**Background**

People who cannot stand unaided lose bone and muscle when they sit all day, and an ordinary power chair tips them on every ramp. We sell mobility products through specialist dealers and need a self-levelling standing powered wheelchair. It must carry its user seated or standing outdoors, and let them lie back to rest. We expect to sell 100 a year.

**Goals**

- User: up to 100 kg, 1.60 to 1.90 m tall.
- Postures: seated, standing, and lying with the back horizontal and the legs within 10° of level.
- User kept upright on slopes in any direction: 10° seated, 6° standing.
- Speed at least 7.5 km/h seated and 2 km/h standing; climbs 6° with a seated user.
- 3.5 hours of mixed driving on a charge.
- A helper can stop the chair, and can lower a standing user when the power has failed.

**Constraints**

- Passes a clear door opening of 800 mm. On a level floor it is at most 1,200 mm long when driven seated.
- At most 180 kg with batteries.
- 24 V supply and 900 W of rated drive power, the class that our dealers service. Their chargers have a three-pin XLR plug.
- Takes a standard headrest that clamps on a 25 mm round tube.
- Outdoor use from -25 to 50 °C; control electronics to IP44.
- EN 12184 applies. Where seat parts close on each other like scissors, leave 25 mm for a finger.
- A dealer changes the batteries with hand tools, without dismantling the seat.
- Works cost at most €12,000 a chair, and at most €30,000 for all tooling.

## Design

**What the brief asks of the structure**

Chair and user weigh about 250 kg, taking 150 kg for the chair. Three cases size it:

- a seated user at full levelling tilt;
- the start of standing up, with the weight furthest behind the knee;
- standing, with 1,000 N on the foot platform.

**Keeping the user upright**

1. *Level the seat, not the chassis.* Lifting the wheels instead would need 760 × tan 10° = 134 mm of travel over the wheelbase, and would raise the batteries too. A universal joint carries everything above the chassis, and two upright actuators behind it work together for pitch and against each other for roll.

2. *Put the joint low, 92 mm above the floor.* The user's weight then stays over nearly the same place between the wheels. With a joint at knee height, 610 mm up, the feet would swing about 80 mm at 10°, into the drive motors. The range is 12° seated; the controller limits it to 7° standing.

3. *Levelling force.* At 12° rearward on a level floor the seated user's weight, taken at the cushion, acts 478 mm behind the joint: 981 N × 0.478 m = 469 N·m. The shortest actuator lever, at that same tilt, is 165 mm: 2 × 3,000 N × 0.165 m = 990 N·m. The rest carries seat, back and control box. Roll has 2 × 3,000 N × 0.231 m = 1,390 N·m. The axes share this force.

**Wheels round a low foot platform**

4. *Drive in front, castors behind.* Front castors at the same track would sweep to 146 mm from the middle, while the leg rails reach 162 mm. Rear castors leave the feet alone. The price is grip, as the drive wheels carry under 40% of the weight.

5. *Drive.* Climbing 6° takes 250 × 9.81 × sin 6° × 0.17 m = 44 N·m, plus about 6 N·m of rolling resistance. Two 450 W gearmotors give 2 × 29 = 58 N·m at 135 rpm, or 8.7 km/h on 340 mm tyres. Each hangs on a swing arm with a coil-over shock absorber. The castors rock on polyurethane springs and swivel in taper roller bearings.

**Sitting, standing and lying**

6. *One actuator stands the user up.* The seat turns 80° about the knee. Two links make a parallelogram with the seat rails, so a rocker at the hip stays upright and the back keeps its angle. A separately driven back would depend on two actuators staying in step. Seated, the user needs 981 N × 0.311 m = 305 N·m, and seat and back add about 120. The 6,000 N actuator has a 103 mm lever there, so 618 N·m, and two 600 N gas springs help.

7. *Use that actuator three times.* Back and legs get the same unit, so dealers stock one spare for all three.
   - Back, flat: 6,000 N × 0.051 m = 306 N·m, against about 200 for a 50 kg upper body and the back frame.
   - Legs: 6,000 N × 0.071 m = 426 N·m, against about 130 for 30 kg at 0.45 m.

8. *Let the foot platform run out.* The user's knee lies 71 mm ahead of the pivot and 94 mm above it. With a fixed platform, raising the legs 83.5° would push the feet 154 mm toward the knees. The carriage therefore slides on two 20 mm rods. Its 1,500 N actuator also holds the 1,000 N of a standing user.

9. *Move the back pad with the user.* A rod, reversing lever and link draw it down the posts as the back reclines, so that it does not rub. The armrests ride on the back and keep the joystick at hand.

10. *Frame.* Box tube and plate in S355 are welded. The seat tube that takes the lift is 60 × 30 × 4. At 7,200 N peak plus the gas springs it sees 782 N·m / 5,570 mm³ = 140 MPa, against a yield of 355. The rest of the frame, the other two load cases and fatigue at the welded lugs are still to be worked out. Seat and leg rails are 12 mm aluminium plate, screwed on. The main pivots are hardened stainless pins in PTFE-lined bushes.

**Power, stopping and cables**

11. *Lead-acid batteries.* Common lithium cells must not be charged below freezing. Two 12 V 50 Ah blocks hold 1,200 Wh; 3.5 h at a mean of 270 W takes 945. They sit low at the rear and slide out backwards over a 24 mm lip.

12. *Stop and lower.* The user's stop button and a helper's, low on the rear box, lie in series in two channels; either channel drops the main contactor. Brakes then close and the screws hold. A flexible shaft with a 6 mm hexagon end, kept in a pouch on the back hoop, winds the lift down from the chair's right side, by crank or drill. A straight key from behind would meet the control box once the seat is partly down, and leave the user half standing. The lift's hand drive stays at least 230 mm ahead of the box; the shaft, with 50 mm of stiff end and a bend radius of 150 mm, turns aside within 200.

13. *Speed when standing.* Off the seated position the chair is held to 2.6 km/h. That is 250 × 0.72² / 2 = 65 J, against an estimated 110 J to pitch a 100 kg user forward.

14. *Cables.* They enter the control box through one split frame, low in its front wall. Loops at knee, hip and elbow pay out with the joints. The loops beside the back actuator and behind the right elbow must never be tied down.

**Making 100 a year**

- Plates, links and nearly all lugs: laser-cut, with bearing holes reamed after welding or in a jig. This needs no tooling beyond jigs.
- Tubes: sawn and mitred; the back hoop is bent in one plane.
- Bosses, pins, stems and hubs: turned; the stainless pins are hardened and ground.
- Gimbals, cross block and upper yoke: milled from 42CrMo4, as each carries two axes or a pair of lugs in line.
- Side covers and fenders: vacuum-formed ABS. Injection tools of this size would use up the tooling budget. Forming asks for draft, and the fenders' 3° widens the chair to 725 mm.
- Tray, lids, control box and foot platform: folded sheet.
- Joystick pod: sintered PA12, which gives a curved shell without a tool.
- Seat and back pads: foam under stretch fabric.
- Bought: gearmotors, wheels, actuators, gas springs, shock absorbers, bearings, batteries, power module, joystick, belts; also the flexible shaft and its pouch, loose kit that the model does not show.

**Assembly and service**

1. Weld and coat the frames; press in bushes and bearings.
2. Fit castors, swing arms, shock absorbers, wheels and fenders.
3. Fit the battery tray, shimmed to its hangers.
4. Fit the levelling joint, shim and bolt on the carrier, then hang its actuators.
5. Fit the leg support, built on the bench, then seat, rocker, back and links.
6. Pin the gas springs a degree past standing, where they are fully open and push on nothing. Then pin the posture actuators.
7. Add pads, harness, armrests, pod, control box and side covers.
8. Slide in the batteries last. Changing them means removing the lid, fuse, cables and hold-down only.

**Check against the brief**

- 100 kg user: to be tested with a dummy; the actuator forces above suffice.
- 1.60 to 1.90 m: to be tested. The platform sets from 441 to 501 mm below the cushion and the arm pads from 155 to 228 mm above it, but seat depth and knee belts are fixed: they must be checked against body dimensions at both ends of the range, and made adjustable if they don't fit.
- Postures: met; back horizontal, legs 6.5° from level.
- Levelling: range met, 12° seated and 7° standing; stability and grip on such slopes to be tested. Beyond 7° the controller lets the chair drive downhill only.
- Speed: met, 8.7 and 2.6 km/h.
- 6° climb: torque met; grip to be tested. At 7° the tyres need a friction of about 0.35, and 0.5 with the castors swung round.
- 3.5 h: to be tested. The 945 Wh are within the nominal 1,200, but lead batteries give less when emptied in 3.5 h, and less again in frost. The maker's discharge curves must first show 945 Wh under both conditions; otherwise larger blocks and a larger tray are needed.
- Helper's stop: met. Hand lowering: to be tested from standing right down to seated with 100 kg. The flexible shaft needs 200 mm ahead of the control box and has 230.
- Door: met driving straight through, 725 mm wide with the castors trailing; a castor that swings round reaches 426 mm from the middle. Two that swing outward on reversing need 852 mm and can jam in the opening. This stays open: their track or trail must shrink, or the buyer must agree to their being turned beforehand. Length: met, about 1,090 mm seated.
- Mass: about 150 kg estimated; to be weighed.
- 24 V, 900 W, XLR charger, 25 mm headrest tube: met.
- -25 to 50 °C, and IP44 for the control box: to be tested. IP44 for the pod: missed, as its open 3 mm drain lets in the 1 mm wire that the first 4 must keep out; it needs a vent plug or a mesh finer than that. The rating covers control box and pod; the battery tray drains.
- Finger gaps: missed at the knee and hip, where the seat rails and links slide past the knee plates and rocker plates 1 to 2 mm away and can crush a finger. Before release, covers over both joints must keep fingers out in every posture and leave 25 mm at their own moving edges, and their shape has to be worked out round belts and pivots. The model still lacks these covers. Between the links' eyes and the seat rails 26 mm remain, as the eyes have a radius of 12 mm: 14 would leave 24, and 13 nothing for paint and play. The rest, and EN 12184, are to be tested.
- Battery change: met.
- Cost and tooling: not costed; a priced parts list and tool quotes must settle both limits. Laser-cut plate, formed covers and the repeated actuator serve them.
- Other weak spots: the side plates clear the floor by only 48 mm, less when the suspension compresses, and a 15 mm sill must be taken rolling. Both have to be compared with what EN 12184 asks of an outdoor chair, and where they fall short, the underside must be raised, or sills made easier by larger castors or more weight on the drive wheels.

design.py (build123d, millimetres) builds the pieces and their assembly, and ends with product, the parts list, where each made piece names the folder of its shop programs. Its other words: bodies: what moves as one, the first standing still; joins: how the copies of a body hold; joints: a tree, each at 0 in the pose drawn; stops: copies that meet at the end of a range; loops: pins that close a linkage; rolls: how it runs on the floor; springs: their two ends; cables: drawn only; order: each copy with the way it comes from, and how far; show: about six seconds of the product at work; along: threaded on before the wire is fixed; slings: cloth or cord fast to two bodies; bends: pressed aside as the other moves; carries: the load of its use; yearly: how many are made in a year; spec: the ratings, loads, sizes and flows of such a product; drives: what moves each axis; tools: tool points with their payload. Part 1 of 5:

FILE: design.py
"""Self-levelling standing power wheelchair, drawn standing. x = 0 on the drive axle, +x rearward, -y the user's left."""

import math
from functools import cache

from build123d import *


# Sizes named _Y are distances from the middle plane; pairs are (x, z) in the side view.
SIDES = (-1, 1)  # left, right: copy 1 of a pair is the left one
PLAY, WELD_PLAY = 0.2, 0.4  # end play at each face of a pivot: between machined pieces, and between weldments
PIN_FIT = 0.04  # a ground pin lies this far under its bore
PRESS_FIT = 0.04  # a pressed spigot lies this far over its bore
FLANGE = 1  # flange of a lined bush, and a thrust washer
PITCHES = {3: 0.5, 4: 0.7, 5: 0.8, 6: 1, 8: 1.25, 10: 1.5, 12: 1.75}
TAP_DRILLS = {3: 2.5, 4: 3.3, 5: 4.2, 6: 5, 8: 6.8, 10: 8.5}
CLEAR = {3: 3.4, 4: 4.5, 5: 5.5, 6: 6.6, 8: 9, 10: 11}
CLINCH_HOLE = {4: 5.4, 5: 6.4, 6: 8.7}
BUSHES = {12: (14, 9, 20, 1), 16: (18, 12, 24, 1), 20: (23, 11.5, 30, 1.5)}  # bore: seat, length, flange across, flange thick
CIRCLIPS = {10: (9.6, 1, 1.8), 16: (15.2, 1, 2.2), 20: (19, 1.2, 2.6)}  # DIN 471, shaft: groove, thickness, width
SHOULDER_D, SHOULDER_L, SHOULDER_M, SHOULDER_THREAD = 12, 12, 10, 16  # ISO 7379 12 x 12
LINK_WASHER_T = 2  # leaves 0.8 of end play on a coated link, and 0.4 on the thickest plate
TIE_HOLE, TIE_HEAD = CLEAR[6], 3.5  # push-mount cable ties: their hole, and the cable's height over the face
MOTOR_CABLE, POWER_CABLE, SIGNAL_CABLE = 10, 7, 5


def polar(r, angle, about=(0, 0)):
    return about[0] + r * math.cos(math.radians(angle)), about[1] + r * math.sin(math.radians(angle))


def leaned(point, lean, about=(0, 0)):
    """A point of a frame that leans rearward by an angle and has its origin at about."""
    c, s = math.cos(math.radians(lean)), math.sin(math.radians(lean))
    return about[0] + point[0] * c + point[1] * s, about[1] - point[0] * s + point[1] * c


def minus(a, b):
    return a[0] - b[0], a[1] - b[1]


def heading(a, b):
    return math.degrees(math.atan2(b[1] - a[1], b[0] - a[0]))


# Drive wheels
TYRE_D, TYRE_W, BEAD_D, RIM_D, RIM_W = 340, 72, 203, 224, 54  # 3.00-8
TREAD_BLOCKS, SPOKES = 56, 5
WHEEL_Y = 310
AXLE = (0, TYRE_D / 2)
SHAFT_D, KEY_W, KEY_TOP = 20, 6, 12.8  # DIN 6885 keyway
HUB_D, HUB_L, HUB_FLANGE_D, HUB_FLANGE_T, HUB_PILOT_D, HUB_PILOT_L, WHEEL_PCD = 40, 40, 90, 10, 44, 4, 68
HUB_Y, WEB_T = 272, 8
WEB_Y = HUB_Y + HUB_L

# Chassis
RAIL, RAIL_WALL, RAIL_Y = 40, 3, 286  # box tube under the side covers
RAIL_FRONT, RAIL_FOOT, RAIL_SLOPE, RAIL_TOP_Z = 245, (402, 88), 50, 345
SLOPE_L = (RAIL_TOP_Z - RAIL_FOOT[1]) / math.sin(math.radians(RAIL_SLOPE))
RAIL_HEAD = polar(SLOPE_L, RAIL_SLOPE, RAIL_FOOT)
PLATE_T, LUG_T, HANGER_T = 6, 8, 10
PLATE_Y = RAIL_Y - RAIL / 2 - PLATE_T
CROSS_H, CROSS_Z = 30, 70
CROSS_TOP = CROSS_Z + CROSS_H / 2
FRONT_CROSS_X, FRONT_CROSS_W, MID_CROSS_X, MID_CROSS_W = 125, 80, 395, 40
BUFFER_Y, BUFFER_D, BUFFER_H, BUFFER_HOLE = 130, 20, 17, 8  # cushion the platform just beyond the levelling range
SENSOR_Y, SENSOR_HOLES, SENSOR_TIE_Z = -75, 50, 150
MOTOR_TIE, MOTOR_PLUG, MOTOR_PLUG_L = (296, 104), (430, 104), 60
REAMER_WAY = 26  # through the side plates, in line with the pitch bushes

# Swing arms and drive units
SWING = (175, 120)  # the wheel moves 1.3 times as far as the shock absorber, 18 each way
SHOCK_TOP, SHOCK_FOOT, SHOCK_Y = (213, 335), (285, 203), 290
SHOCK_L = math.dist(SHOCK_TOP, SHOCK_FOOT)
SHOCK_BUMP, SHOCK_DROOP, SPRING_SEAT, SPRING_D, SPRING_WIRE = 14, 14, 28, 32, 5
ARM_T, PIVOT_D, BOSS_D, SHOCK_BOSS_D = 8, 16, 30, 20
ARM_OUT = PLATE_Y - FLANGE - 0.5
ARM_Y = ARM_OUT - ARM_T
SWING_LUG_Y, SWING_LUG_T, SWING_LUG_TOP = 192, 12, 142
SWING_BOSS_L = PLATE_Y - SWING_LUG_Y - SWING_LUG_T - 2 * (PLATE_Y - ARM_OUT)
SHOCK_BOSS_L = SHOCK_Y - SHOULDER_L / 2 - ARM_Y
MOTOR_ANGLE, MOTOR_D, MOTOR_L, GEARBOX_D, GEARBOX_W, GEARBOX_PCD, GEARBOX_PILOT = 38, 76, 246, 96, 66, 72, 50
MOTOR_OFFSET = 40  # motor's axis inboard of the mounting face

# Fenders and side covers
FENDER_R, FENDER_W, FENDER_EDGE, FENDER_WALL, FENDER_DRAFT, FENDER_FOOT = 195, 86, 34, 3, 3, -22  # the walls lean
FENDER_BASE = FENDER_FOOT - 20  # of the forming tool; the sheet is thinnest there, and is trimmed off
FENDER_FRONT, FENDER_TIP, FENDER_REAR = (-175, 142), (-71, 13), (175, 129)
FENDER_TRIM = [FENDER_FRONT, (*FENDER_TIP, 3), FENDER_REAR, (175, 210), (-175, 210)]
SKIRT_TRIM = [FENDER_FRONT, (*polar(5, heading(FENDER_FRONT, FENDER_TIP), FENDER_TIP), 12), (-68, FENDER_FOOT), (-29, FENDER_FOOT), (-28, 20, 12), (8, 39.5), (7, 114, 14),
              polar(35, heading(FENDER_REAR, FENDER_TIP), FENDER_REAR), *FENDER_TRIM[2:]]
HOOD = [(-62.5, FENDER_BASE - 8), (56, FENDER_BASE - 8), (30, 94, 10), (-57, 47, 10)]  # its rear end is trimmed off
HOOD_EDGE, HOOD_BLEND = 8, 5
HOOD_SCREW_R, HOOD_SCREW_ANGLES, HOOD_WASHER_TS, FENDER_STAY, WELL_NUT_D = 39, (90, 145), (3, 5), (92, 131), 10
COVER_DEPTH, COVER_WALL, COVER_EDGE, COVER_DRAFT = 36, 2.2, 10, 4
COVER = [(176, 52, 14), (405, 48, 50), (630, 317, 30), (688, 317, 12), (696, 264, 14), (752, 264, 14), (752, 408, 72), (627, 408, 60),
         (390, 132, 35), (266, 140, 10), (324, 218, 25), (234, 368, 14), (154, 362, 14), (240, 212, 14), (178, 148, 30)]
COVER_NOTCH = (680, 738, 334, 24)  # for the castor stem: from x, to x, up to z, deep
COVER_SCREWS = PLATE_POST, LOW_POST, TOP_POST = (202, 91), (353, 92), (650, RAIL_TOP_Z)
POST_L, GROMMET_HOLE, COVER_STUD = 15, 12, (256, 186)  # the stud steadies the branch over the shock absorber
PLATE_POST_L = RAIL + POST_L
COVER_Y = RAIL_Y + RAIL / 2 + POST_L + COVER_WALL

# Castors; the fork's pairs are measured from the stem's foot on the floor
STEM_X, TRAIL, CASTOR_D, CASTOR_W, CASTOR_RIM = 710, 50, 180, 50, 96
HOUSING_D, HOUSING_Z, HOUSING_L, HOUSING_EDGE, HOUSING_BORE, HOUSING_DEPTH = 55, 306, 66, 2, 42, 24
STEM_BEARING, STEM_SEAL, WHEEL_BEARING = (25, 47, 15), (30, 47, 7), (8, 22, 7)  # 32005, back to back, and 608-2RS
HOUSING_SEAT = STEM_BEARING[1] - 0.02  # N7
BEARING_Z = (HOUSING_Z + HOUSING_DEPTH, HOUSING_Z + HOUSING_L - HOUSING_DEPTH)  # the shoulder between the outer rings
STEM_D, STEM_SLEEVE_D, STEM_HEAD_D, STEM_HEAD_T, STEM_TIP_L, STEM_NUT_M, STEM_RELIEF = STEM_BEARING[0], STEM_SEAL[0], 29, 3.8, 27, 12, (9.4, 3)  # relief: across, long
STEM_WASHER_T = HOUSING_DEPTH - STEM_BEARING[2]  # the upper seal runs on it
CROWN_W, CROWN_TOP, CROWN_UNDER, CROWN_RECESS = 56, 244, 218, (30, 4)
FORK_PIVOT, FORK_T, FORK_BRIDGE_Z, ELASTOMER_X, ELASTOMER_D = (-50, 160), 5, 194, 21, 30
FORK_BRIDGE, FORK_BUMP, LIMIT_SCREW_L, FORK_HOLE = (-18, 36), 4, 45, 8.2
FORK_W = CROWN_W + 2 * (FLANGE + PLAY)
CASTOR_AXLE, CASTOR_HUB_W = (TRAIL, CASTOR_D / 2), 44

# Batteries
BATTERY, BATTERY_GAP = (166, 198, 171), 8
TRAY_L, TRAY_W, TRAY_FRONT_H, TRAY_LIP_H, TRAY_T, TRAY_Z = 178, 416, 140, 24, 2, 55
TRAY_PLAY = 2  # to the cross member and to each hanger, where a shim of 0.5 to 3 is chosen to fill what welding, folding and coating leave
TRAY_X, HANGER_Y = MID_CROSS_X + (MID_CROSS_W + TRAY_L) / 2 + TRAY_PLAY, TRAY_W / 2 + TRAY_PLAY
TRAY_SCREWS = [(440, 80), (525, 80), (480, 130)]
BATTERY_TOP = TRAY_Z + TRAY_T + BATTERY[2]
TIE_RODS, HOLD_T, HOLD_POST = (450, 520), 3, 20
TERMINAL_X, TERMINAL_YS, GROMMET_Z, GROMMET_NECK = 558, (30, 176), BATTERY_TOP + 7, 11  # each cable lifts out of a slot with its grommet
TRAY_FRONT, TRAY_REAR, FLAP_SCREW_Y, FLAP_SCREW_Z = TRAY_X - TRAY_L / 2, TRAY_X + TRAY_L / 2, 150, TRAY_Z + 15
LID_T, LID_FACET = 1.5, 22  # its front edge slopes, clear of the lift actuator at full levelling
LID_TOP = BATTERY_TOP + HOLD_T + HOLD_POST + LID_T
TRAY_NOTCH = (575, 185)  # x and y where the rear corners are cut away, 153 from the castor stems; the tyres sweep 145

# Levelling joint
CENTRE, LEVEL_RANGE, LEVEL_PIN_D, SPIGOT_D, SPIGOT_L = (225, 92), 12, 20, 18, 20
BLOCK = (50, 64, 36)
YOKE_GAP = BUSHES[20][3] + PLAY
LOWER_YOKE_Y, LOWER_YOKE_T = BLOCK[1] / 2 + BUSHES[20][3] + WELD_PLAY, 10
YOKE_W, YOKE_LUG, YOKE_BOLTS, YOKE_BOLT_HOLE = 46, 12, [(52, 31), (84, 31)], 8.1  # reamed, so that the bolts bear in shear
YOKE_SHIM_T = 1  # between the yoke and each nose plate: 0.5 to 1.5, chosen to fit
NOSE_Y = YOKE_W / 2 + YOKE_SHIM_T
YOKE_END = BLOCK[0] / 2 + YOKE_GAP + YOKE_LUG
KEEPER_Y, KEEPER_GROOVE = 22, (15, 6.2)  # a set screw stands in a groove of each pitch pin: across, wide

# Levelling actuators, to clear the rails at full tilt in any direction
BALL, TRUNNION, LEVEL_Y, LEVEL_IN, LEVEL_OUT = (445, 190), (450, 395), 238, 65, 75  # stroke each way from level
LEVEL_L, LEVEL_LEAN = math.dist(BALL, TRUNNION), 90 - heading(BALL, TRUNNION)
LEVEL_N, LEVEL_SPEED = 3000, 25
BALL_W, BALL_SLEEVE_D, BALL_SLEEVE_L = 36, 16, 12  # the sleeve slides in the side plate and takes up what the welded gap varies
LEVEL_MOTOR_Y, LEVEL_MOTOR_D, LEVEL_MOTOR_TOP, PLUG_D = 52, 52, 138, 18  # outboard of the screw
COLLAR_D, GIMBAL_T, GIMBAL_ARM, GIMBAL_REACH = 56, 28, 8, 54
GIMBAL_BASE = SPIGOT_L  # the pin ends flush, so that its washer is clamped on solid metal
GIMBAL_GAP = COLLAR_D + 2 * (FLANGE + PLAY)

# Carrier
KNEE = (285, 610)
TUBE, TUBE_THIN, TUBE_WALL = 40, 30, 2.5
UPRIGHT_X, UPRIGHT_Y, UPRIGHT_FOOT, UPRIGHT_TOP = 345, 185, 150, 525
CHEEK_Y = UPRIGHT_Y + TUBE_THIN / 2  # knee plates and rocker plates
REAR_ARM_Y, REAR_TUBE_X = UPRIGHT_Y - TUBE_THIN, 644
GIMBAL_BOSS_Y = REAR_ARM_Y - TUBE_THIN / 2 - 3
GIMBAL_BOSS_L = LEVEL_Y - GIMBAL_REACH - YOKE_GAP - GIMBAL_BOSS_Y
TAB_W, TAB_REACH, EYE_D, EYE_W = 30, 35, 10, 24
STRAP_Y, STRAP_W, STRAP_SCREWS = 49, 30, (436, 526)
KNEE_TIE, KNEE_PLATE_FOOT = (60, -137), -240  # from the knee
KNEE_PLATE_SCREWS = [(60, -108 - 58 * k) for k in range(3)]  # they close the threads for side supports

# Seat; its pairs are (behind the rail's line, along it from the knee)
SEAT_L, SEAT_LEAN, LIFT_RANGE = 460, 10, 80
HIP = leaned((0, SEAT_L), SEAT_LEAN, KNEE)
BAR_T, SEAT_RAIL_Y, SEAT_RAIL_FRONT, SEAT_RAIL_REAR = 12, 210, -22, 30
SEAT_TUBE, SEAT_TUBE_H, SEAT_TUBE_WALL, SEAT_TUBES = 60, 30, 4, (130, 316)  # they keep a finger's 25 from knee plates and computer box
PAN_N, SEAT_BAR_REAR, RAIL_SCREW_N = 5, 32, 15
LIFT_EYE = (67, 96)  # seated, the lift actuator is shut, so that its end switch is the seated switch
SEAT_TUBE_N, SEAT_TUBE_REAR = PAN_N + SEAT_TUBE_H / 2, PAN_N + SEAT_TUBE_H
RAIL_SCREWS = [(RAIL_SCREW_N, 115 + 31 * k) for k in range(8)]
BELT_ANCHOR, HARNESS_GUIDE = (-6, 245), (-10, 310)
HARNESS_ANCHOR = (-10, 80)  # between cushion and rail
PAN_T, FOAM_T, CLOTH_T, PAD_R, PAD_EDGE = 3, 40, 1, 30, 12
SEAT_PAD_S, PAN_SCREW_Y = 231, 165
SEAT_PAD = [(199 * a, 195 * b, PAD_R) for a, b in ((-1, -1), (1, -1), (1, 1), (-1, 1))]  # the pads' outlines lie about their middles
RAIL_TIES, TUBE_TIE_Y, KEY_HOLE = [(RAIL_SCREW_N, s) for s in (394, 223.5, 62)], 84, 11
LINK, LINK_T = (58, -68), 8
LINK_SCREW_S = 275  # along the link; it closes the thread for a thigh support
LINK_Y = CHEEK_Y + LUG_T + FLANGE + PLAY / 2

# Posture actuators and gas springs
ACTUATOR_SHUT, ACTUATOR_STROKE, ACTUATOR_N, ACTUATOR_SPEED = 320, 150, 6000, 5
LIFT_FOOT = (UPRIGHT_X, UPRIGHT_FOOT + TUBE + TAB_REACH)
LIFT_HEAD = leaned(LIFT_EYE, SEAT_LEAN, KNEE)
GAS_Y, GAS_OPEN, GAS_STROKE, GAS_TUBE_END = 110, 470, 160, 250  # a degree past standing they are fully open, and are pinned and unpinned without force

# Leg support
LEG_RANGE, LEG_Y = 83.5, 150
KNEE_BOSS_Y = LEG_Y + BAR_T + FLANGE + WELD_PLAY
KNEE_BOSS_L = SEAT_RAIL_Y - FLANGE - WELD_PLAY - KNEE_BOSS_Y
PIVOT_GRIP = SEAT_RAIL_Y + BAR_T - LEG_Y + 2 * FLANGE + WELD_PLAY
KNEE_ARM = [(263, 632, 21), (263, 592, 30), (287, 564, 6), (328, 564, 3), (328, 599, 3), (307, 599, 6), (307, 632, 21)]
LEG_RAIL = [(268, 539, 10), (270, 500, 200), (262, 385, 80), (294, 285, 50), (268, 234, 14), (166, 234, 14), (140, 168, 8), (140, 142, 6), (300, 142, 12), (332, 285, 100),
            (313, 390, 100), (324, 500, 120), (319, 539, 10)]  # it bows round the drive motor's end, and stays a finger's 25 under the knee arm
LEG_BAR, LEG_BAR_T, LEG_BAR_H, LEG_BAR_SCREWS = (281, 518), 16, 40, (-11, 11)
LEG_YOKE, LEG_YOKE_W, LEG_YOKE_H, LEG_YOKE_TIE_Y = (307.5, 581), 35, 30, 90  # joins the knee arms
LEG_YOKE_FRONT, LEG_YOKE_REAR, LEG_YOKE_UNDER = LEG_YOKE[0] - LEG_YOKE_W / 2, LEG_YOKE[0] + LEG_YOKE_W / 2, LEG_YOKE[1] - LEG_YOKE_H / 2
LEG_ACTUATOR_Y, LEG_HEAD = -60, (330, 526)
LEG_FOOT = (REAR_TUBE_X, TRUNNION[1] + TUBE / 2 + TAB_REACH)
FOOT_FRONT, FOOT_REAR, FOOT_Z, FOOT_T, FOOT_BEND, MAT_T = 60, 316, 140, 5, 7.5, 3
FOOT_SCREWS = [(x, 161) for x in (180, 222, 264)]
FOOT_HOLES = [(x, z + 20 * k) for x, z in FOOT_SCREWS for k in range(4)]  # the platform is set to the user's shins, 441 to 501 under the cushion
CALF, CALF_H, CALF_SCREWS = (LEG_BAR[0] - LEG_BAR_T / 2, 417), 160, (-60, 0, 60)  # flush with the leg bar, so that the pads cover both
CALF_REAR = CALF[0] + BAR_T
CALF_PAD, CALF_PAD_AT, CALF_PAD_T, CALF_PAD_R = (200, 134), (440, 77), 10, 15  # z, y
KNEE_BRACKET_Y, KNEE_BRACKET_T, KNEE_BRACKET_H, KNEE_BRACKET_FRONT, KNEE_ANCHOR_X = 205, 6, 44, 180, 198
KNEE_BELT_TILT, WEBBING_T = 15, 2

# Foot extension: the user's knee lies ahead of the pivot and above it, so rails, knee belts and platform run out on two rods as the legs rise
USER_KNEE, FOOT_START = (-71, 94), 12  # seated, from the pivot; the angle at which the platform has passed the levelling joint
FOOT_TRAVEL = round(USER_KNEE[1] - leaned(USER_KNEE, -LEG_RANGE)[1])
GUIDE_X, GUIDE_Y, GUIDE_D, GUIDE_L, GUIDE_ZS = 310, 115, 20, 375, (391, 487)
GUIDE_BLOCK_W, GUIDE_BOSS_D, GUIDE_EAR_T, GUIDE_SCREW_Y = 60, 36, 10, 24
FOOT_SHUT, FOOT_STROKE, FOOT_N, FOOT_SPEED, FOOT_ACTUATOR_Y, FOOT_MOTOR_Y, FOOT_CASE = 270, 160, 1500, 10, 25, 38, (36, 24, 60)  # gear case: thick, from, to
FOOT_TOP_EYE = (GUIDE_X, LEG_YOKE_UNDER - TAB_REACH)
FOOT_LOW_EYE = (GUIDE_X, FOOT_TOP_EYE[1] - FOOT_SHUT)
FOOT_LUG_W, FOOT_LUG_ENDS, FOOT_LUG_SCREWS = 48, (-18, 12), [(s * 17, -8) for s in SIDES]  # (y, z) from its eye

# Hip rocker and back; the back's pairs are (behind the hip, up the back)
BACK_LEAN, BACK_RANGE = 9, 81
ROCKER_TUBE, ROCKER_TUBE_D, ROCKER_TUBE_WALL = (84, -94), 35, 5
ROCKER_EYE = (96, -59)  # lying, the back actuator is shut on its end switch, with its fork clear of the lever
BACK_HEEL = 18  # round the hip pin; a loaded seat can sag without the back lugs meeting the computer box's roof
POST_D, POST_WALL, POST_N, POST_FOOT, POST_TOP, POST_BEND = 25, 2.5, 40, 50, 580, 45
POST_Y = LEG_Y + BAR_T + POST_D / 2
BACK_TUBE_S, BACK_TUBE_T = 415, 20
BACK_FOOT = (HIP[0] + ROCKER_EYE[0], HIP[1] + ROCKER_EYE[1])
BACK_HEAD = leaned((POST_N + BACK_TUBE_T / 2 + TAB_REACH, BACK_TUBE_S), BACK_LEAN, HIP)
BACK_LOOP_R = 27  # the actuator's cable lies in a free loop over its plug, which pays out as the back reclines
SLIDE, SLIDES, SLIDE_SCREW = (20, 46, 26), (232, 465), 17.5  # half block
BACK_PAD_S, BACK_PAN_N = 292, POST_N - SLIDE[0]
BACK_PAD = [(x, s * y, PAD_R) for s in SIDES for x, y in ((220, 201), (-82, 201), (-112, 193), (-220, 193))[::s]]  # its foot passes between the rocker plates
# A rod from the seat, a reversing lever and a link draw the back pad down as the hip opens; all lie behind the pans
SHEAR_Y, SHEAR_SEAT, LEVER_AT, LEVER_ARM, LEVER_ANGLE, SHEAR_BACK = -95, (20, 492), (76, 350), 40, 35, (38, 257)
LEVER_Y = SHEAR_Y + LINK_T + FLANGE + PLAY / 2
SHEAR_FOOT, SHEAR_PAD, LEVER_PIVOT = leaned(SHEAR_SEAT, SEAT_LEAN, KNEE), leaned(SHEAR_BACK, BACK_LEAN, HIP), leaned(LEVER_AT, BACK_LEAN, HIP)
LEVER_REAR, LEVER_FRONT = (polar(arm, LEVER_ANGLE - BACK_LEAN, LEVER_PIVOT) for arm in (LEVER_ARM, -LEVER_ARM))

# Armrests; they ride on the back, so that the controls stay at the user's hand when he lies. Their pairs are measured from their pivot
STAYS, STAY_N = (140, 180), (23, 60)  # up the back, and from and to behind the hip
ELBOW, ARMREST_RANGE, ARMREST_T, ARMREST_EDGE = (355, 1120), 90, 25, 4
ARMREST_TOP = 110
ELBOW_HOLES = [polar(25 * k, 105, minus(ELBOW, HIP)) for k in range(4)]  # seated, the pads are set 155 to 228 over the cushion
ELBOW_PIN, ELBOW_BUSH, ELBOW_M = (20, 28, 3), 23, 10  # the pin: across, head across, head thick
DISC, DISC_FITTED, FRICTION_T = (20.4, 40, 1), 1.6, 1.5  # DIN 2093 C 40, 2.3 high when free: 900 N, and 5.6 N m of friction against 3.4 of weight
ARMREST_Y = CHEEK_Y + LUG_T + DISC_FITTED + FRICTION_T
ELBOW_GRIP = DISC_FITTED + 2 * FRICTION_T + ARMREST_T
ARMREST = [(-168, ARMREST_TOP, 5), (-168, 97, 5), (-70, 80, 30), (-20, -27, 24), (36, -27, 20), (6, ARMREST_TOP, 22)]
STOP_R, STOP_ANGLE, STOP_D, STOP_GROOVE, PAD_COUNTERBORE = 28, 65, 13, (14, 6), 11  # the head of an M8 screw runs in a groove: wide, deep
PAD_SCREWS, PAD_OFFSET, PAD_SEAT, POD_BAR_Z = (-150, -112), 14, 8, 95
POD_BAR_SCREWS = [(x, POD_BAR_Z) for x in (-92, -26)]
POD_Y, POD_WALL, POD_BAR_T, POD_SCREWS = 248, 2.5, 10, [(x, POD_BAR_Z) for x in (-248, -216)]
POD = [(-535, 44, 158, 172), (-510, 74, 140, 172), (-465, 84, 110, 162), (-410, 86, 74, 130), (-350, 86, 46, 114), (-295, 80, 46, 114),
       (-245, 66, 58, 116), (-200, 50, 64, 112)]  # x, width, underside, top
DECK_Z, JOYSTICK_X, DECK_REAR, DECK_BEND, DECK_TILT, DECK_SLOPE_L, DECK_W, DECK_T, DECK_OPENING = 120, -345, -275, -374, 25, 136, 62, 2, 40
KEYPAD, DISPLAY, DECK_NOSE = (polar(along, 180 - DECK_TILT, (DECK_BEND, DECK_Z)) for along in (36, 97, DECK_SLOPE_L))  # the keys lie ahead of the stick, clear of the palm
DECK_SCREW_Y, POD_STOP, POD_STOP_TILT, POD_STOP_WALL = 25.5, (-305, 50, 90), 35, 3  # the user's own stop button, on the outboard side
POD_CABLE, POD_PLUG, POD_PLUG_L = (12, 77), (-59, POD_BAR_Z), 48
POD_LOOP = (105, -20)  # the pod's cable bows out behind the elbow, with slack for the armrest's highest hole
DECK_RIM, DECK_GASKET, DECK_REBATE, JOYSTICK_GASKET_T = 12, (3, 2), 1.4, 1  # gasket: wide, thick; the deck lands on the rim when it has squeezed it by 30%
GLAND_M, GLAND_WALL, GLAND_NUT, DRAIN_X, DRAIN_D = 12, 4, (15, 4), -322, 3  # nut: across flats, thick; the drain is at the floor's lowest point
JOYSTICK_HOLES = [(a * 17.5, b * 17.5) for a in SIDES for b in SIDES]

# Harness
TORSO = [(1030, 275, 150, 195), (1120, 275, 172, 200), (1270, 290, 150, 195), (1370, 305, 130, 190), (1470, 335, 95, 175)]  # z, middle x, half depth, half width
HARNESS = [(0, 1178, 55), (70, 1128, 90), (128, 1050, 4), (156, 1072, 4), (44, 1225, 110), (44, 1325, 110), (122, 1440, 4), (86, 1458, 4), (0, 1335, 30)]
HARNESS_LOOP_Y, ANCHOR_WASHER_T = 110, 1.6
HARNESS_Y = SEAT_RAIL_Y - ANCHOR_WASHER_T - WEBBING_T

# Computer box; its insides are, and their pairs are (y, z)
BOX_X, BOX_Z, BOX_W, BOX_H, BOX_DEPTH, BOX_T = REAR_TUBE_X + TUBE_THIN / 2 + PLATE_T, 453, 316, 230, 89.2, 2
LID_POST_L, BOX_LID_DEPTH, BOX_GAP, GASKET_T, GASKET_W = 90, 18, 3, 4, 7  # the posts stop the lid when the rim has squeezed the gasket by 30%
BOX_REAR = BOX_X + LID_POST_L + 2 * BOX_T
LID_POSTS = [(s * 135, z) for s in SIDES for z in (388, 556)]
ROOF_T, ROOF_SKIRT, ROOF_SCREW_Z = 1.5, 26, 558
ROOF_EAVE = 5  # seated, it ends ahead of the shear rod's eye
ROOF_FRONT, ROOF_TOP = BOX_X - PLATE_T - ROOF_T, BOX_Z + BOX_H / 2 + BOX_GAP + BOX_T + 0.5 + ROOF_T
BOARD, BOARD_AT, BOARD_T, BOARD_LIFT = (186, 130), (-54, 482), 1.6, 10
STANDOFF_L, STANDOFF_HOLE, STANDOFF_THREAD = BOX_T + BOARD_LIFT, 4.2, 6.5  # blind, so that no hole passes the wall
BOARD_HOLES = [(a * 88, b * 60) for a in (-1, 0, 1) for b in (-1, 1)]
ACTUATOR_PLUGS = {**{name: (34 * k - 68, -46) for k, name in enumerate(("left level", "leg", "back", "lift", "right level"))}, "foot": (-66, 6)}
SIGNAL_PLUGS = {**{name: (x, 54) for name, x in (("sensor", -74), ("pod", -51), ("module", -26), ("stop", 18))}, "logic": (82, 4)}
BRIDGE_RISE = 18  # each actuator's bridge lies above its plug
SUPPLY_PLUG, SUPPLY_PEGS = (68, 50), [(3.2, -6.2), (3.2, 6.2)]
MODULE, MODULE_AT, MODULE_HOLES = (86, 130, 36), (103, 485), [(0, -72), (0, 72)]
CONTACTOR_AT, CONTACTOR_HOLES = (0, 394), [(-27, 0), (27, 0)]
ENTRY, ENTRY_Z, ENTRY_HOLES = (264, 18), 358, [(-140, 0), (140, 0)]
ENTRY_CABLES = {"left level": POWER_CABLE, "left motor": MOTOR_CABLE, "leg": POWER_CABLE, "minus": POWER_CABLE, "sensor": SIGNAL_CABLE, "back": POWER_CABLE,
                "foot": POWER_CABLE, "pod": SIGNAL_CABLE, "plus": POWER_CABLE, "lift": POWER_CABLE, "right motor": MOTOR_CABLE, "right level": POWER_CABLE}
ENTRIES = {name: (22 * k - 121, d) for k, (name, d) in enumerate(ENTRY_CABLES.items())}  # y, cable across
STOP_BUTTON_AT, ISOLATOR_AT, SOCKET_AT = (90, 388), (104, 480), (-100, 362)  # seated, the rocker tube stays 90 over the helper's stop button
GUARD, GUARD_T, GUARD_HOLE = (80, 50, 46), 4, 36  # its cheeks stand 5 beyond the button, so that a wall meets them first
BREAKERS_AT = BREAKER_AT, CHARGE_BREAKER_AT = (10, 362), (-48, 362)
PANEL_SEAL, SCREW_SEAL, SQUEEZED = 2, 2.5, 0.8  # the seals keep this share of their thickness
PANEL_X, JOYSTICK_Z = BOX_REAR + SQUEEZED * PANEL_SEAL, DECK_Z + SQUEEZED * JOYSTICK_GASKET_T


# ---------------------------------------------------------------- shapes that many pieces share
UP, DOWN = (Align.CENTER, Align.CENTER, Align.MIN), (Align.CENTER, Align.CENTER, Align.MAX)


def rounded(corners, about=(0, 0), inset=0):
    """A face from corners (x, y) or (x, y, radius), measured from about. An inset shrinks an anticlockwise outline."""
    points, ends = [Vector(*minus(c, about)) for c in corners], []
    for k, p in enumerate(points):
        come, go = (p - points[k - 1]).normalized(), (points[(k + 1) % len(points)] - p).normalized()
        turn = math.atan2(come.cross(go).Z, come.dot(go))
        inward = Vector(0, 0, 1).cross(come + go).normalized()
        p = p + inward * inset / math.cos(turn / 2)
        r = corners[k][2] - inset * math.copysign(1, turn) if len(corners[k]) > 2 else 0
        reach = r * abs(math.tan(turn / 2))
        ends.append((p - come * reach, p + inward * math.copysign(r / math.cos(turn / 2) - r, turn), p + go * reach))
    edges = [Edge.make_three_point_arc(*e) for e in ends if (e[0] - e[2]).length > 1e-6]
    edges += [Edge.make_line(ends[k - 1][2], e[0]) for k, e in enumerate(ends) if (ends[k - 1][2] - e[0]).length > 1e-6]
    face = Face(Wire(edges))
    return face if face.normal_at().Z > 0 else -face


def band(path, t, r):
    """The section of a bent strip: its right-hand face follows the path; r is the inside radius of its bends."""
    points, near, far = [Vector(*p) for p in path], [], []
    for k, p in enumerate(points):
        come = (p - points[k - 1] if k else points[1] - p).normalized()
        go = (points[k + 1] - p).normalized() if k + 1 < len(points) else come
        turn = math.atan2(come.cross(go).Z, come.dot(go))
        q = p + Vector(0, 0, 1).cross(come + go).normalized() * t / math.cos(turn / 2)
        radii = ((r + t,), (r,)) if turn > 1e-6 else ((r,), (r + t,)) if turn < -1e-6 else ((), ())
        near.append((p.X, p.Y, *radii[0]))
        far.append((q.X, q.Y, *radii[1]))
    return rounded(near + far[::-1])


def bore(d, points, plane=Plane.XY):
    """Through holes in the piece that is being built."""
    for p in points:
        add(Solid.make_cylinder(d / 2, 2000, Plane(plane.from_local_coords((*p[:2], -1000)), z_dir=plane.z_dir)), mode=Mode.SUBTRACT)


def blind(d, depth, at, into, thread=True):
    """A blind hole in the piece that is being built; under a thread the tap drill goes two pitches on."""
    core, deep = (TAP_DRILLS[d], depth + 2 * PITCHES[d]) if thread else (d, depth)
    plane = Plane(at, z_dir=into)
    add(Solid.make_cylinder(d / 2, depth, plane), mode=Mode.SUBTRACT)
    add(Solid.make_cylinder(core / 2, deep, plane), mode=Mode.SUBTRACT)
    add(Solid.make_cone(core / 2, 0, 0.3 * core, plane.offset(deep)), mode=Mode.SUBTRACT)


def turned(profile):
    """A round piece from its half section (radius, z)."""
    with BuildPart() as piece:
        revolve(Plane.XZ * rounded(profile), Axis.Z)
    return piece.part


def sleeve(inside, outside, length, lead=0):
    a, b = inside / 2, outside / 2
    return turned([(a + lead, 0), (b, 0), (b, length), (a + lead, length), (a, length - lead), (a, lead)] if lead else [(a, 0), (b, 0), (b, length), (a, length)])


def box_tube(w, h, wall, length, plane):
    """Box tube about its middle; w lies along the plane's x."""
    with BuildPart() as tube:
        with BuildSketch(plane):
            RectangleRounded(w, h, 1.5 * wall)
            RectangleRounded(w - 2 * wall, h - 2 * wall, 0.5 * wall, mode=Mode.SUBTRACT)
        extrude(amount=length / 2, both=True)
    return tube.part


def mitred_rail(length, start, end):
    """Side rail along x from the origin; each end's cut leans rearward by its angle."""
    first, last = (RAIL * math.tan(math.radians(a)) for a in (start, end))
    with BuildPart() as rail:
        add(Pos(length / 2, 0, 0) * box_tube(RAIL, RAIL, RAIL_WALL, length + 2 * RAIL, Plane.YZ))
        extrude(Plane.XZ * rounded([(-first, -RAIL), (length - last, -RAIL), (length + last, RAIL), (first, RAIL)]), RAIL, both=True, mode=Mode.INTERSECT)
    return rail.part


def folded_tray(length, width, depths, t):
    """Sheet with four walls folded up, at +x, +y, -x and -y (none where the depth is 0); outside sizes, bend radius t; the corners are relieved and stand 0.4 apart."""
    with BuildPart() as tray:
        Box(length - 4 * t, width - 4 * t, t, align=UP)
        for turn, depth, (half, run) in zip((0, 90, 180, 270), depths, 2 * [(length / 2, width), (width / 2, length)]):
            if not depth:
                continue
            with BuildPart(mode=Mode.PRIVATE) as wall:
                extrude(Plane.XZ * band([(half - 2 * t - 1, 0), (half, 0), (half, depth)], t, t), run / 2 - 2 * t, both=True)
                with Locations((half - t / 2, 0, 3.5 * t)):
                    Box(t, run - 2 * t - 0.6, depth - 3.5 * t, align=UP)
            add(Rot(0, 0, turn) * wall.part)
    return tray.part


def headed_pin(d, grip, head, head_t=4):
    """Ground pin with a circlip groove; the head bears at z = 0 and the shank points down."""
    groove, t, _ = CIRCLIPS[d]
    r, end = (d - PIN_FIT) / 2, grip + t + 3.5
    return turned([(0, head_t), (head / 2 - 0.8, head_t), (head / 2, head_t - 0.8), (head / 2, 0), (r, 0), (r, -grip), (groove / 2, -grip),
                   (groove / 2, -grip - t - 0.1), (r, -grip - t - 0.1), (r, -end + 0.8), (r - 0.8, -end), (0, -end)])


def spigot_pin(journal, fit):
    """Ground pin whose end goes home up to its shoulder."""
    r, s, end = (LEVEL_PIN_D - PIN_FIT) / 2, (SPIGOT_D + fit) / 2, journal + SPIGOT_L
    return turned([(0, 4), (13.2, 4), (14, 3.2), (14, 0), (r, 0), (r, -journal), (s, -journal), (s, -end + 0.8), (s - 0.8, -end), (0, -end)])


def ribbon(stations, t):
    """Webbing through stations (middle, way it runs, way across, width)."""
    wires = []
    for at, runs, across, width in stations:
        way = Vector(runs).normalized()
        wires.append(Wire.make_rect(width, t, Plane(at, x_dir=Vector(across) - way * way.dot(Vector(across)), z_dir=way)))
    return Solid.make_loft(wires)


# ---------------------------------------------------------------- standard parts
def socket_screw(d, length, head, height, key, dome=False):
    r, edge = head / 2, 0.1 * d
    top = [(r, 0.15 * height), (0.9 * r, 0.4 * height), (0.42 * r, height)] if dome else [(r, height - edge), (r - edge, height)]
    with BuildPart() as screw:
        add(turned([(0, -length), (d / 2 - 0.6, -length), (d / 2, 0.6 - length), (d / 2, 0), (r, 0), *top, (0, height)]))
        with BuildSketch(Plane.XY.offset(height)):
            RegularPolygon(key / 2, 6, major_radius=False)
        extrude(amount=-0.55 * height, mode=Mode.SUBTRACT)
    return screw.part


@cache
def make_cap_screw(d, length):  # ISO 4762
    return socket_screw(d, length, {4: 7, 5: 8.5, 6: 10, 8: 13, 10: 16}[d], d, {4: 3, 5: 4, 6: 5, 8: 6, 10: 8}[d])


@cache
def make_button_screw(d, length):  # ISO 7380
    return socket_screw(d, length, {3: 5.7, 4: 7.6, 5: 9.5, 6: 10.5, 8: 14, 10: 17.5}[d], 0.55 * d, {3: 2, 4: 2.5, 5: 3, 6: 4, 8: 5, 10: 6}[d], dome=True)


def make_tapping_screw():  # 2.9 x 9.5
    return turned([(0, -9.5), (0.3, -9.5), (1.45, -7.2), (1.45, 0), (2.75, 0), (2.75, 2.4, 1.1), (0, 2.4)])


def make_set_screw(length):  # ISO 4026 M6
    with BuildPart() as screw:
        add(turned([(0, 0), (2.4, 0), (3, -0.6), (3, 1 - length), (2, -length), (0, -length)]))
        with BuildSketch():
            RegularPolygon(1.5, 6, major_radius=False)
        extrude(amount=-3, mode=Mode.SUBTRACT)
    return screw.part


@cache
def make_shoulder_screw():  # ISO 7379
    r, m, end = (SHOULDER_D - PIN_FIT) / 2, SHOULDER_M / 2, SHOULDER_L + SHOULDER_THREAD
    with BuildPart() as screw:
        add(turned([(0, -end), (m - 1, -end), (m, 1 - end), (m, -SHOULDER_L), (r, -SHOULDER_L), (r, 0), (9, 0), (9, 8), (8, 9), (0, 9)]))
        with BuildSketch(Plane.XY.offset(9)):
            RegularPolygon(3, 6, major_radius=False)
        extrude(amount=-5, mode=Mode.SUBTRACT)
    return screw.part


def hexagon(flats, height, d):
    with BuildPart() as nut:
        with BuildSketch():
            RegularPolygon(flats / 2, 6, major_radius=False)
            if d:
                Circle(d / 2, mode=Mode.SUBTRACT)
        extrude(amount=height)
    return nut.part


@cache
def make_lock_nut(d):  # ISO 7040
    flats, metal, height = {6: (10, 5.2, 7), 8: (13, 6.8, 9.2), 10: (16, 8.4, 11.4), 12: (18, 10.8, 14.4)}[d]
    with BuildPart() as nut:
        add(hexagon(flats, metal, d))
        add(turned([(d / 2, metal), (0.47 * flats, metal), (0.4 * flats, height), (d / 2, height)]))
    return nut.part


@cache
def make_thin_nut():  # ISO 4035 M10
    return hexagon(16, 5, SHOULDER_M)


@cache
def make_washer(inside, outside, t):
    return sleeve(inside, outside, t)


@cache
def make_clinch_nut(d):
    body, high = {4: (7.9, 2), 5: (8.7, 2), 6: (11, 4)}[d]
    return turned([(d / 2, -0.9), (CLINCH_HOLE[d] / 2, -0.9), (CLINCH_HOLE[d] / 2, 0), (body / 2, 0), (body / 2, high), (d / 2, high)])


@cache
def make_bush(d):
    """PTFE-lined flanged bush; its flange seats at z = 0."""
    seat, length, flange, t = BUSHES[d]
    return turned([(d / 2, t), (flange / 2, t), (flange / 2, 0), (seat / 2, 0), (seat / 2, t - length + 0.6), (seat / 2 - 0.2, t - length), (d / 2, t - length)])


@cache
def make_circlip(d):
    groove, t, wide = CIRCLIPS[d]
    with BuildPart() as ring:
        with BuildSketch():
            with Locations((0, 0.2 * wide)):
                Circle(groove / 2 + 0.8 * wide)
            with Locations((0, -groove / 2 - 0.6 * wide)):
                RectangleRounded(4.6 * wide, 2.2 * wide, 0.6 * wide)
            Circle(groove / 2, mode=Mode.SUBTRACT)
            Rectangle(1.3 * wide, 2 * d, align=(Align.CENTER, Align.MAX), mode=Mode.SUBTRACT)
        extrude(amount=t)
    return ring.part


@cache
def make_taper_ring(outer):
    inside, outside, width = STEM_BEARING
    low, high = 18.7, 22
    if outer:
        return turned([(low, 0), (outside / 2, 0), (outside / 2, 11.5), (high, 11.5)])
    return turned([(inside / 2, 0), (low - 0.05, 0), (high - 0.05, 11.5), (17, width - 2), (17, width), (inside / 2, width)])


def make_stem_seal():
    inside, outside, width = (v / 2 for v in STEM_SEAL)
    return turned([(inside + 2, 0), (outside, 0), (outside, 2 * width), (outside - 2, 2 * width), (outside - 2, 2), (inside + 3, 2), (inside + 2, 6), (inside + 0.02, 5)])


@cache
def make_hexagon_post(d, flats, length):
    """Male and female; its stud points down from z = 0."""
    with BuildPart() as post:
        add(hexagon(flats, length, 0))
        Cylinder(d / 2, 8, align=DOWN)
        with Locations((0, 0, length)):
            Hole(d / 2, 10)
    return post.part


@cache
def make_bearing_ring(sizes, outer):
    inside, outside, width = sizes
    part, ball = inside + 0.32 * (outside - inside), 4
    with BuildPart() as ring:
        add(sleeve(part + 0.1, outside, width) if outer else sleeve(inside, part, width))
        with Locations((0, 0, width / 2)):
            Torus((inside + outside) / 4, ball / 2 + (0.05 if outer else 0), mode=Mode.SUBTRACT if outer else Mode.ADD)
    return ring.part


@cache
def make_tube_plug(w, h, wall):
    with BuildPart() as plug:
        with BuildSketch():
            RectangleRounded(w, h, 1.5 * wall)
        extrude(amount=2.5)
        with BuildSketch():
            RectangleRounded(w - 2 * wall, h - 2 * wall, wall)
            RectangleRounded(w - 2 * wall - 4, h - 2 * wall - 4, 1, mode=Mode.SUBTRACT)
        extrude(amount=-10)
    return plug.part


@cache
def make_cable_tie(d):
    """Its ribbed stem points down from z = 0; the cable runs along x."""
    stem = TIE_HOLE / 2 + 0.1
    with BuildPart() as tie:
        add(turned([(0, -5.5), (2.2, -5.5), (stem, -3.5), (stem, 0), (5.5, 0), (5.5, 1), (3, TIE_HEAD - 0.6), (0, TIE_HEAD - 0.6)]))
        add(Location((-2.4, 0, TIE_HEAD + d / 2), (0, 90, 0)) * sleeve(d + 0.4, d + 3, 4.8))
    return tie.part


@cache
def make_connector(d, across, length):
    """Plug and socket between two cables, on a clip whose ribbed stem points down from z = 0."""
    stem, middle = TIE_HOLE / 2 + 0.1, TIE_HEAD + d / 2
    with BuildPart() as connector:
        with BuildSketch(Plane.YZ):
            with Locations((0, middle)):
                RectangleRounded(across, 2 * middle - 1, middle - 2)
        extrude(amount=length / 2, both=True)
        add(Location((-0.5, 0, middle), (0, 90, 0)) * sleeve(2 * middle - 2, 2 * across, 1), mode=Mode.SUBTRACT)
        add(turned([(0, -5.5), (2.2, -5.5), (stem, -3.5), (stem, 0), (5.5, 0), (5.5, 2), (0, 2)]))
    return connector.part


def make_round_plug(d, wall):
    r = d / 2 - wall + 0.1
    return turned([(0, 3), (d / 2, 3, 2), (d / 2, 0), (r, 0), (r, -10), (r - 2, -10), (r - 2, 0), (0, 0)])


# ---------------------------------------------------------------- chassis
def make_front_cross_member():
    with BuildPart() as tube:
        add(box_tube(FRONT_CROSS_W, CROSS_H, RAIL_WALL, 2 * PLATE_Y, Plane.XZ))
        with Locations(*((0, s * BUFFER_Y, CROSS_H / 2) for s in SIDES)):
            Hole(BUFFER_HOLE / 2, RAIL_WALL + 2)
    return tube.part


def make_mid_cross_member():
    with BuildPart() as tube:
        add(box_tube(MID_CROSS_W, CROSS_H, RAIL_WALL, 2 * PLATE_Y, Plane.XZ))
        with Locations(*((0, SENSOR_Y + s * SENSOR_HOLES / 2, CROSS_H / 2) for s in SIDES)):
            Hole(1.5, RAIL_WALL + 2)  # M3, for the tilt sensor
    return tube.part


def make_low_rail():
    with BuildPart() as rail:
        add(mitred_rail(RAIL_FOOT[0] - RAIL_FRONT, 0, -RAIL_SLOPE / 2))
        bore(5, [minus(LOW_POST, (RAIL_FRONT, RAIL_FOOT[1]))], Plane.XZ)  # M5 in both walls, so that it serves either side
    return rail.part


def make_sloped_rail():
    return mitred_rail(SLOPE_L, RAIL_SLOPE / 2, RAIL_SLOPE / 2)


def make_top_rail():
    with BuildPart() as rail:
        add(mitred_rail(STEM_X - 12 - RAIL_HEAD[0], -RAIL_SLOPE / 2, 0))
        bore(HOUSING_D, [(STEM_X - RAIL_HEAD[0], 0)])  # coped to the castor housing
        bore(5, [minus(TOP_POST, RAIL_HEAD)], Plane.XZ)  # M5
    return rail.part


def make_side_plate():
    """Joins cross members and side rail; carries the swing pin, the shock's foot and the levelling ball."""
    outline = [(78, 48, 10), (420, 48, 60), (556, 66, 8), (578, 165, 10), (545, 222, 10), (500, 196, 20), (436, 216, 17), (385, 102, 20), (328, 102, 20),
               (308, 226, 20), (248, 226, 24), (222, 144, 30), (156, 144, 22), (120, 94, 20), (78, 94, 8)]
    with BuildPart() as plate:
        extrude(rounded(outline, SWING), PLATE_T)
        bore(PIVOT_D, [(0, 0)])
        bore(SHOCK_BOSS_D + 0.2, [minus(SHOCK_FOOT, SWING)])
        bore(BALL_SLEEVE_D, [minus(BALL, SWING)])
        bore(REAMER_WAY, [minus(CENTRE, SWING)])
        bore(GROMMET_HOLE, [minus(COVER_STUD, SWING)])
        bore(5, [minus(PLATE_POST, SWING)])  # M5
        bore(TIE_HOLE, [minus(p, SWING) for p in (MOTOR_TIE, MOTOR_PLUG)])
    return plate.part


def make_swing_lug():
    rear = FRONT_CROSS_X + FRONT_CROSS_W / 2
    with BuildPart() as lug:
        extrude(rounded([(rear - 55, CROSS_TOP), (rear, CROSS_TOP), (rear, 62), (rear + 12, 62, 4), (202, SWING_LUG_TOP, 20), (156, SWING_LUG_TOP, 22)], SWING), SWING_LUG_T)
        with Locations(Location((0, SWING_LUG_TOP - SWING[1], SWING_LUG_T / 2), (-90, 0, 0))):
            Hole(3, SWING_LUG_TOP - SWING[1])  # M6, locks the pin, so that it runs in the arm's bushes only
        bore(PIVOT_D, [(0, 0)])
    return lug.part

def make_lower_yoke_plate():
    rear = FRONT_CROSS_X + FRONT_CROSS_W / 2
    outline = [(rear, 60), (CENTRE[0] + 21, 72, 19), (CENTRE[0] + 21, 113, 20), (rear - 10, 108, 20), (rear - 50, CROSS_TOP + 6), (rear - 50, CROSS_TOP), (rear, CROSS_TOP)]
    with BuildPart() as plate:
        extrude(rounded(outline, CENTRE), LOWER_YOKE_T)
        bore(BUSHES[20][0], [(0, 0)])
    return plate.part


def make_tray_hanger():
    front, rear = MID_CROSS_X - MID_CROSS_W / 2 + 6, MID_CROSS_X + MID_CROSS_W / 2
    outline = [(front, CROSS_TOP), (rear, CROSS_TOP), (rear, 62), (542, 62, 10), (542, 100, 20), (440, 222, 17), (front, 95)]
    with BuildPart() as plate:
        extrude(rounded(outline, BALL), HANGER_T)
        bore(10, [(0, 0)])  # M10
        bore(6, [minus(p, BALL) for p in TRAY_SCREWS])  # M6
    return plate.part


def make_castor_housing():
    r, seat, shoulder, upper = HOUSING_D / 2, HOUSING_SEAT / 2, HOUSING_BORE / 2, HOUSING_L - HOUSING_DEPTH
    return turned([(seat + 0.5, 0), (r, 0), (r, HOUSING_L - HOUSING_EDGE), (r - HOUSING_EDGE, HOUSING_L), (seat + 0.5, HOUSING_L), (seat, HOUSING_L - 0.5), (seat, upper), (shoulder, upper),
                   (shoulder, HOUSING_DEPTH), (seat, HOUSING_DEPTH), (seat, 0.5)])


def make_shock_boss():
    return sleeve(SHOULDER_M, SHOCK_BOSS_D, SHOCK_BOSS_L)


def cover_body(inset):
    """The side cover's outer body, or what lies an inset inside it; the rim is at z = 0."""
    depth = COVER_DEPTH - inset
    with BuildPart() as body:
        loft([rounded(COVER, RAIL_FOOT, inset), Pos(0, 0, depth) * rounded(COVER, RAIL_FOOT, inset + depth * math.tan(math.radians(COVER_DRAFT)))], ruled=True)
        fillet(body.faces().sort_by(Axis.Z)[-1].edges(), COVER_EDGE - inset)
    return body.part


def make_left_cover():
    x0, x1, top, deep = COVER_NOTCH
    with BuildPart() as cover:
        add(cover_body(0))
        add(cover_body(COVER_WALL), mode=Mode.SUBTRACT)
        extrude(rounded([(x0, 240), (x1, 240), (x1, top, 8), (x0, top, 8)], RAIL_FOOT), deep, mode=Mode.SUBTRACT)
        bore(CLEAR[6], [minus(p, RAIL_FOOT) for p in COVER_SCREWS])  # wide on their M5 screws, as the plastic grows more than the frame
    return cover.part


def make_right_cover():
    return mirror(make_left_cover(), Plane.YZ)


def make_cover_stud():
    """Its foot is bonded to the cover; its barb snaps behind the grommet. The side plate's face is z = 0."""
    under, top = -PLATE_T - 2, PLATE_POST_L
    return turned([(0, top), (12, top), (12, top - 2), (6, top - 3), (6, 2), (3.6, 2), (3.6, under), (4.3, under - 0.7), (2.2, under - 6), (0, under - 6)])


def make_level_buffer():
    r = BUFFER_HOLE / 2
    return turned([(0, -8), (r - 1.5, -8), (r + 0.8, -RAIL_WALL - 1), (r + 0.8, -RAIL_WALL), (r, -RAIL_WALL), (r, 0), (BUFFER_D / 2, 0), (BUFFER_D / 2, BUFFER_H, 4), (0, BUFFER_H)])


def make_tilt_sensor():
    with BuildPart() as sensor:
        Box(30, SENSOR_HOLES + 12, 4, align=UP)
        Box(30, SENSOR_HOLES - 12, 16, align=UP)
        fillet(sensor.edges().filter_by(Axis.Z), 3)
        bore(CLEAR[3], [(0, s * SENSOR_HOLES / 2) for s in SIDES])
    return sensor.part


# ---------------------------------------------------------------- batteries
def make_battery_tray():
    """The batteries lift out rearward over its low lip, once their cables have been lifted out of the slots in its sides."""
    side, origin = LID_TOP - LID_T - TRAY_Z - 0.5, (TRAY_X, TRAY_Z)
    with BuildPart() as tray:
        add(folded_tray(TRAY_L, TRAY_W, [TRAY_LIP_H, side, TRAY_FRONT_H, side], TRAY_T))
        with Locations(*((TRAY_NOTCH[0] - TRAY_X + 20, s * (TRAY_NOTCH[1] + 20), 0) for s in SIDES)):
            Box(40, 40, side, align=UP, mode=Mode.SUBTRACT)
        bore(CLEAR[6], [minus(p, origin) for p in TRAY_SCREWS], Plane.XZ)
        bore(GROMMET_HOLE, [minus(p, origin) for p in (BALL, (TERMINAL_X, GROMMET_Z))], Plane.XZ)  # the first clears the ball bolt's tip
        with Locations((TERMINAL_X - TRAY_X, 0, GROMMET_Z - TRAY_Z)):
            Box(GROMMET_NECK, TRAY_W, side, align=UP, mode=Mode.SUBTRACT)
        extrude(Plane.XZ * rounded([(-TRAY_L / 2, side), (-TRAY_L / 2, side - LID_FACET), (LID_FACET - TRAY_L / 2, side)]), TRAY_W, both=True, mode=Mode.SUBTRACT)
        bore(CLINCH_HOLE[6], [(x - TRAY_X, 0) for x in TIE_RODS])
        with Locations(*(Location((TRAY_L / 2, s * FLAP_SCREW_Y, FLAP_SCREW_Z - TRAY_Z), (0, 90, 0)) for s in SIDES)):
            Hole(CLINCH_HOLE[4] / 2, 2 * TRAY_T)
        with Locations(Location((-TRAY_L / 2, SENSOR_Y, SENSOR_TIE_Z - TRAY_Z), (0, -90, 0))):
            Hole(TIE_HOLE / 2, 2 * TRAY_T)
    return tray.part


def make_tray_shim():
    """Slid up between tray and hanger; the tray's screws pass through it."""
    with BuildPart() as shim:
        extrude(rounded([(426, 66, 6), (539, 66, 6), (539, 94, 10), (494, 144, 12), (466, 144, 12), (426, 94, 10)], TRAY_SCREWS[0]), TRAY_PLAY)
        bore(CLEAR[8], [minus(p, TRAY_SCREWS[0]) for p in TRAY_SCREWS])
    return shim.part


def make_battery_lid():
    """Top, short front and rear flap, drawn upside down as it is folded. It lifts by the front's depth and draws out rearward."""
    front, rear = -TRAY_L / 2 - LID_T - 0.6, TRAY_L / 2 + LID_T
    with BuildPart() as lid:
        path = [(front, LID_TOP - TRAY_Z - TRAY_FRONT_H + 5), (front, LID_FACET), (front + LID_FACET, 0), (rear, 0), (rear, LID_TOP - FLAP_SCREW_Z + 9)]
        extrude(Plane.XZ * band(path, LID_T, LID_T), TRAY_W / 2 + 1, both=True)
        with Locations(*((rear - 2 * LID_T + 19, s * (TRAY_NOTCH[1] + 20), 0) for s in SIDES)):
            Box(40, 40, LID_TOP, align=UP, mode=Mode.SUBTRACT)
        bore(CLEAR[6], [(x - TRAY_X, 0) for x in TIE_RODS])
        bore(CLEAR[5], [(s * FLAP_SCREW_Y, LID_TOP - FLAP_SCREW_Z) for s in SIDES], Plane.YZ)
    return lid.part


def make_hold_down_plate():
    with BuildPart() as plate:
        with BuildSketch():
            RectangleRounded(TIE_RODS[1] - TIE_RODS[0] + 30, 150, 10)
        extrude(amount=HOLD_T)
        bore(CLEAR[6], [(s * (TIE_RODS[1] - TIE_RODS[0]) / 2, 0) for s in SIDES])
    return plate.part


def make_battery():
    middle = (BATTERY[1] + BATTERY_GAP) / 2
    with BuildPart() as battery:
        Box(*BATTERY, align=UP)
        fillet(battery.edges().filter_by(Axis.Z), 6)
        chamfer(battery.faces().sort_by(Axis.Z)[0].edges(), 2)
        with BuildSketch(Plane.XZ):  # lifting strap
            add(Pos(0, BATTERY[2]) * band([(-76, -3), (-56, 13), (56, 13), (76, -3)], WEBBING_T, 20))
        extrude(amount=12.5, both=True)
        with Locations(*((TERMINAL_X - TRAY_X, y - middle, BATTERY[2]) for y in TERMINAL_YS)):
            Cylinder(8, 2, align=UP)
            Cylinder(3, 24, mode=Mode.SUBTRACT)  # M6 terminals
    return battery.part


def make_battery_fuse():
    with BuildPart() as fuse:
        with BuildSketch():
            SlotCenterToCenter(2 * TERMINAL_YS[0], 16, rotation=90)
        extrude(amount=1.5)
        Box(19, 30, 9, align=UP)
        bore(CLEAR[6], [(0, s * TERMINAL_YS[0]) for s in SIDES])
    return fuse.part


def make_battery_lug():
    with BuildPart() as lug:
        Cylinder(7, 1.5, align=UP)
        with Locations((8, 0, 0)):
            Box(16, 9, 1.5, align=UP)
        with Locations(Location((18, 0, 5), (0, 90, 0))):
            Cylinder(5, 14)
        bore(CLEAR[6], [(0, 0)])
    return lug.part


def over_terminal(y):
    """The room in a boot for a terminal and its screw; the rubber grips the lock washer."""
    add(Pos(0, y, 0) * turned([(0, 0), (8.5, 0), (8.5, 3.6), (5.8, 3.6), (5.8, 9), (0, 9)]), mode=Mode.SUBTRACT)


def make_terminal_boot():
    """Covers terminal, screw and lug; the battery's top is z = 0, and the cable leaves along x."""
    with BuildPart() as boot:
        extrude(rounded([(-11, -11, 10.5), (10, -11, 10), (26, -7.5, 1), (26, 7.5, 1), (10, 11, 10), (-11, 11, 10.5)]), 14.5)
        fillet(boot.faces().sort_by(Axis.Z)[-1].edges(), 0.9)
        over_terminal(0)
        Box(12, 10.4, 3.6, align=(Align.MIN, Align.CENTER, Align.MIN), mode=Mode.SUBTRACT)
        with Locations((10.6, 0, 0)):
            Box(16, 10.4, 12.3, align=(Align.MIN, Align.CENTER, Align.MIN), mode=Mode.SUBTRACT)
    return boot.part


def make_fuse_boot():
    with BuildPart() as boot:
        with BuildSketch():
            SlotCenterToCenter(2 * TERMINAL_YS[0], 24, rotation=90)
        extrude(amount=13.5)
        fillet(boot.faces().sort_by(Axis.Z)[-1].edges(), 2)
        Box(17, 2 * TERMINAL_YS[0], 3.6, align=UP, mode=Mode.SUBTRACT)
        Box(19.6, 31, 11.4, align=UP, mode=Mode.SUBTRACT)
        for s in SIDES:
            over_terminal(s * TERMINAL_YS[0])
    return boot.part


def make_grommet(wall):
    r = GROMMET_HOLE / 2
    return turned([(3.6, 2), (r + 2, 2), (r + 2, 0), (r, 0), (r, -wall), (r + 0.8, -wall), (r - 0.4, -wall - 2), (3.6, -wall - 2)])


# ---------------------------------------------------------------- drive units
GEARBOX_SCREWS = [polar(GEARBOX_PCD / 2, 45 + 90 * k) for k in range(4)]
WHEEL_SCREWS = [polar(WHEEL_PCD / 2, 360 / SPOKES * k) for k in range(SPOKES)]
HOOD_SCREWS = [polar(HOOD_SCREW_R, MOTOR_ANGLE + a) for a in HOOD_SCREW_ANGLES]
HOOD_Z = ARM_Y - GEARBOX_W - WHEEL_Y + 6  # at the crown's height; its draft leaves room for the rubber washers
SHAFT_END = WEB_Y + HUB_PILOT_L - ARM_Y


def make_swing_arm():
    outline = [(-49, -49, 48), (196, -74, 22), (236, 184, 18), (204, 186, 18), (128, 132, 20), (88, 150, 11), (58, 90, 30), (-49, 26, 42)]
    with BuildPart() as arm:
        extrude(rounded(outline), ARM_T)
        extrude(rounded([(84, -14, 16), (174, -24, 16), (194, 126, 10), (96, 52, 16)]), ARM_T, mode=Mode.SUBTRACT)
        bore(GEARBOX_PILOT + 0.3, [(0, 0)])
        bore(CLEAR[8], [leaned(p, -MOTOR_ANGLE) for p in GEARBOX_SCREWS])
        bore(BOSS_D + 0.2, [minus(SWING, AXLE)])
        bore(SHOCK_BOSS_D + 0.2, [minus(SHOCK_TOP, AXLE)])
        bore(CLEAR[5], [FENDER_STAY])
    return arm.part


def make_swing_boss():
    return sleeve(BUSHES[16][0], BOSS_D, SWING_BOSS_L, 0.5)


def make_pivot_pin():
    return headed_pin(PIVOT_D, PIVOT_GRIP, 26)
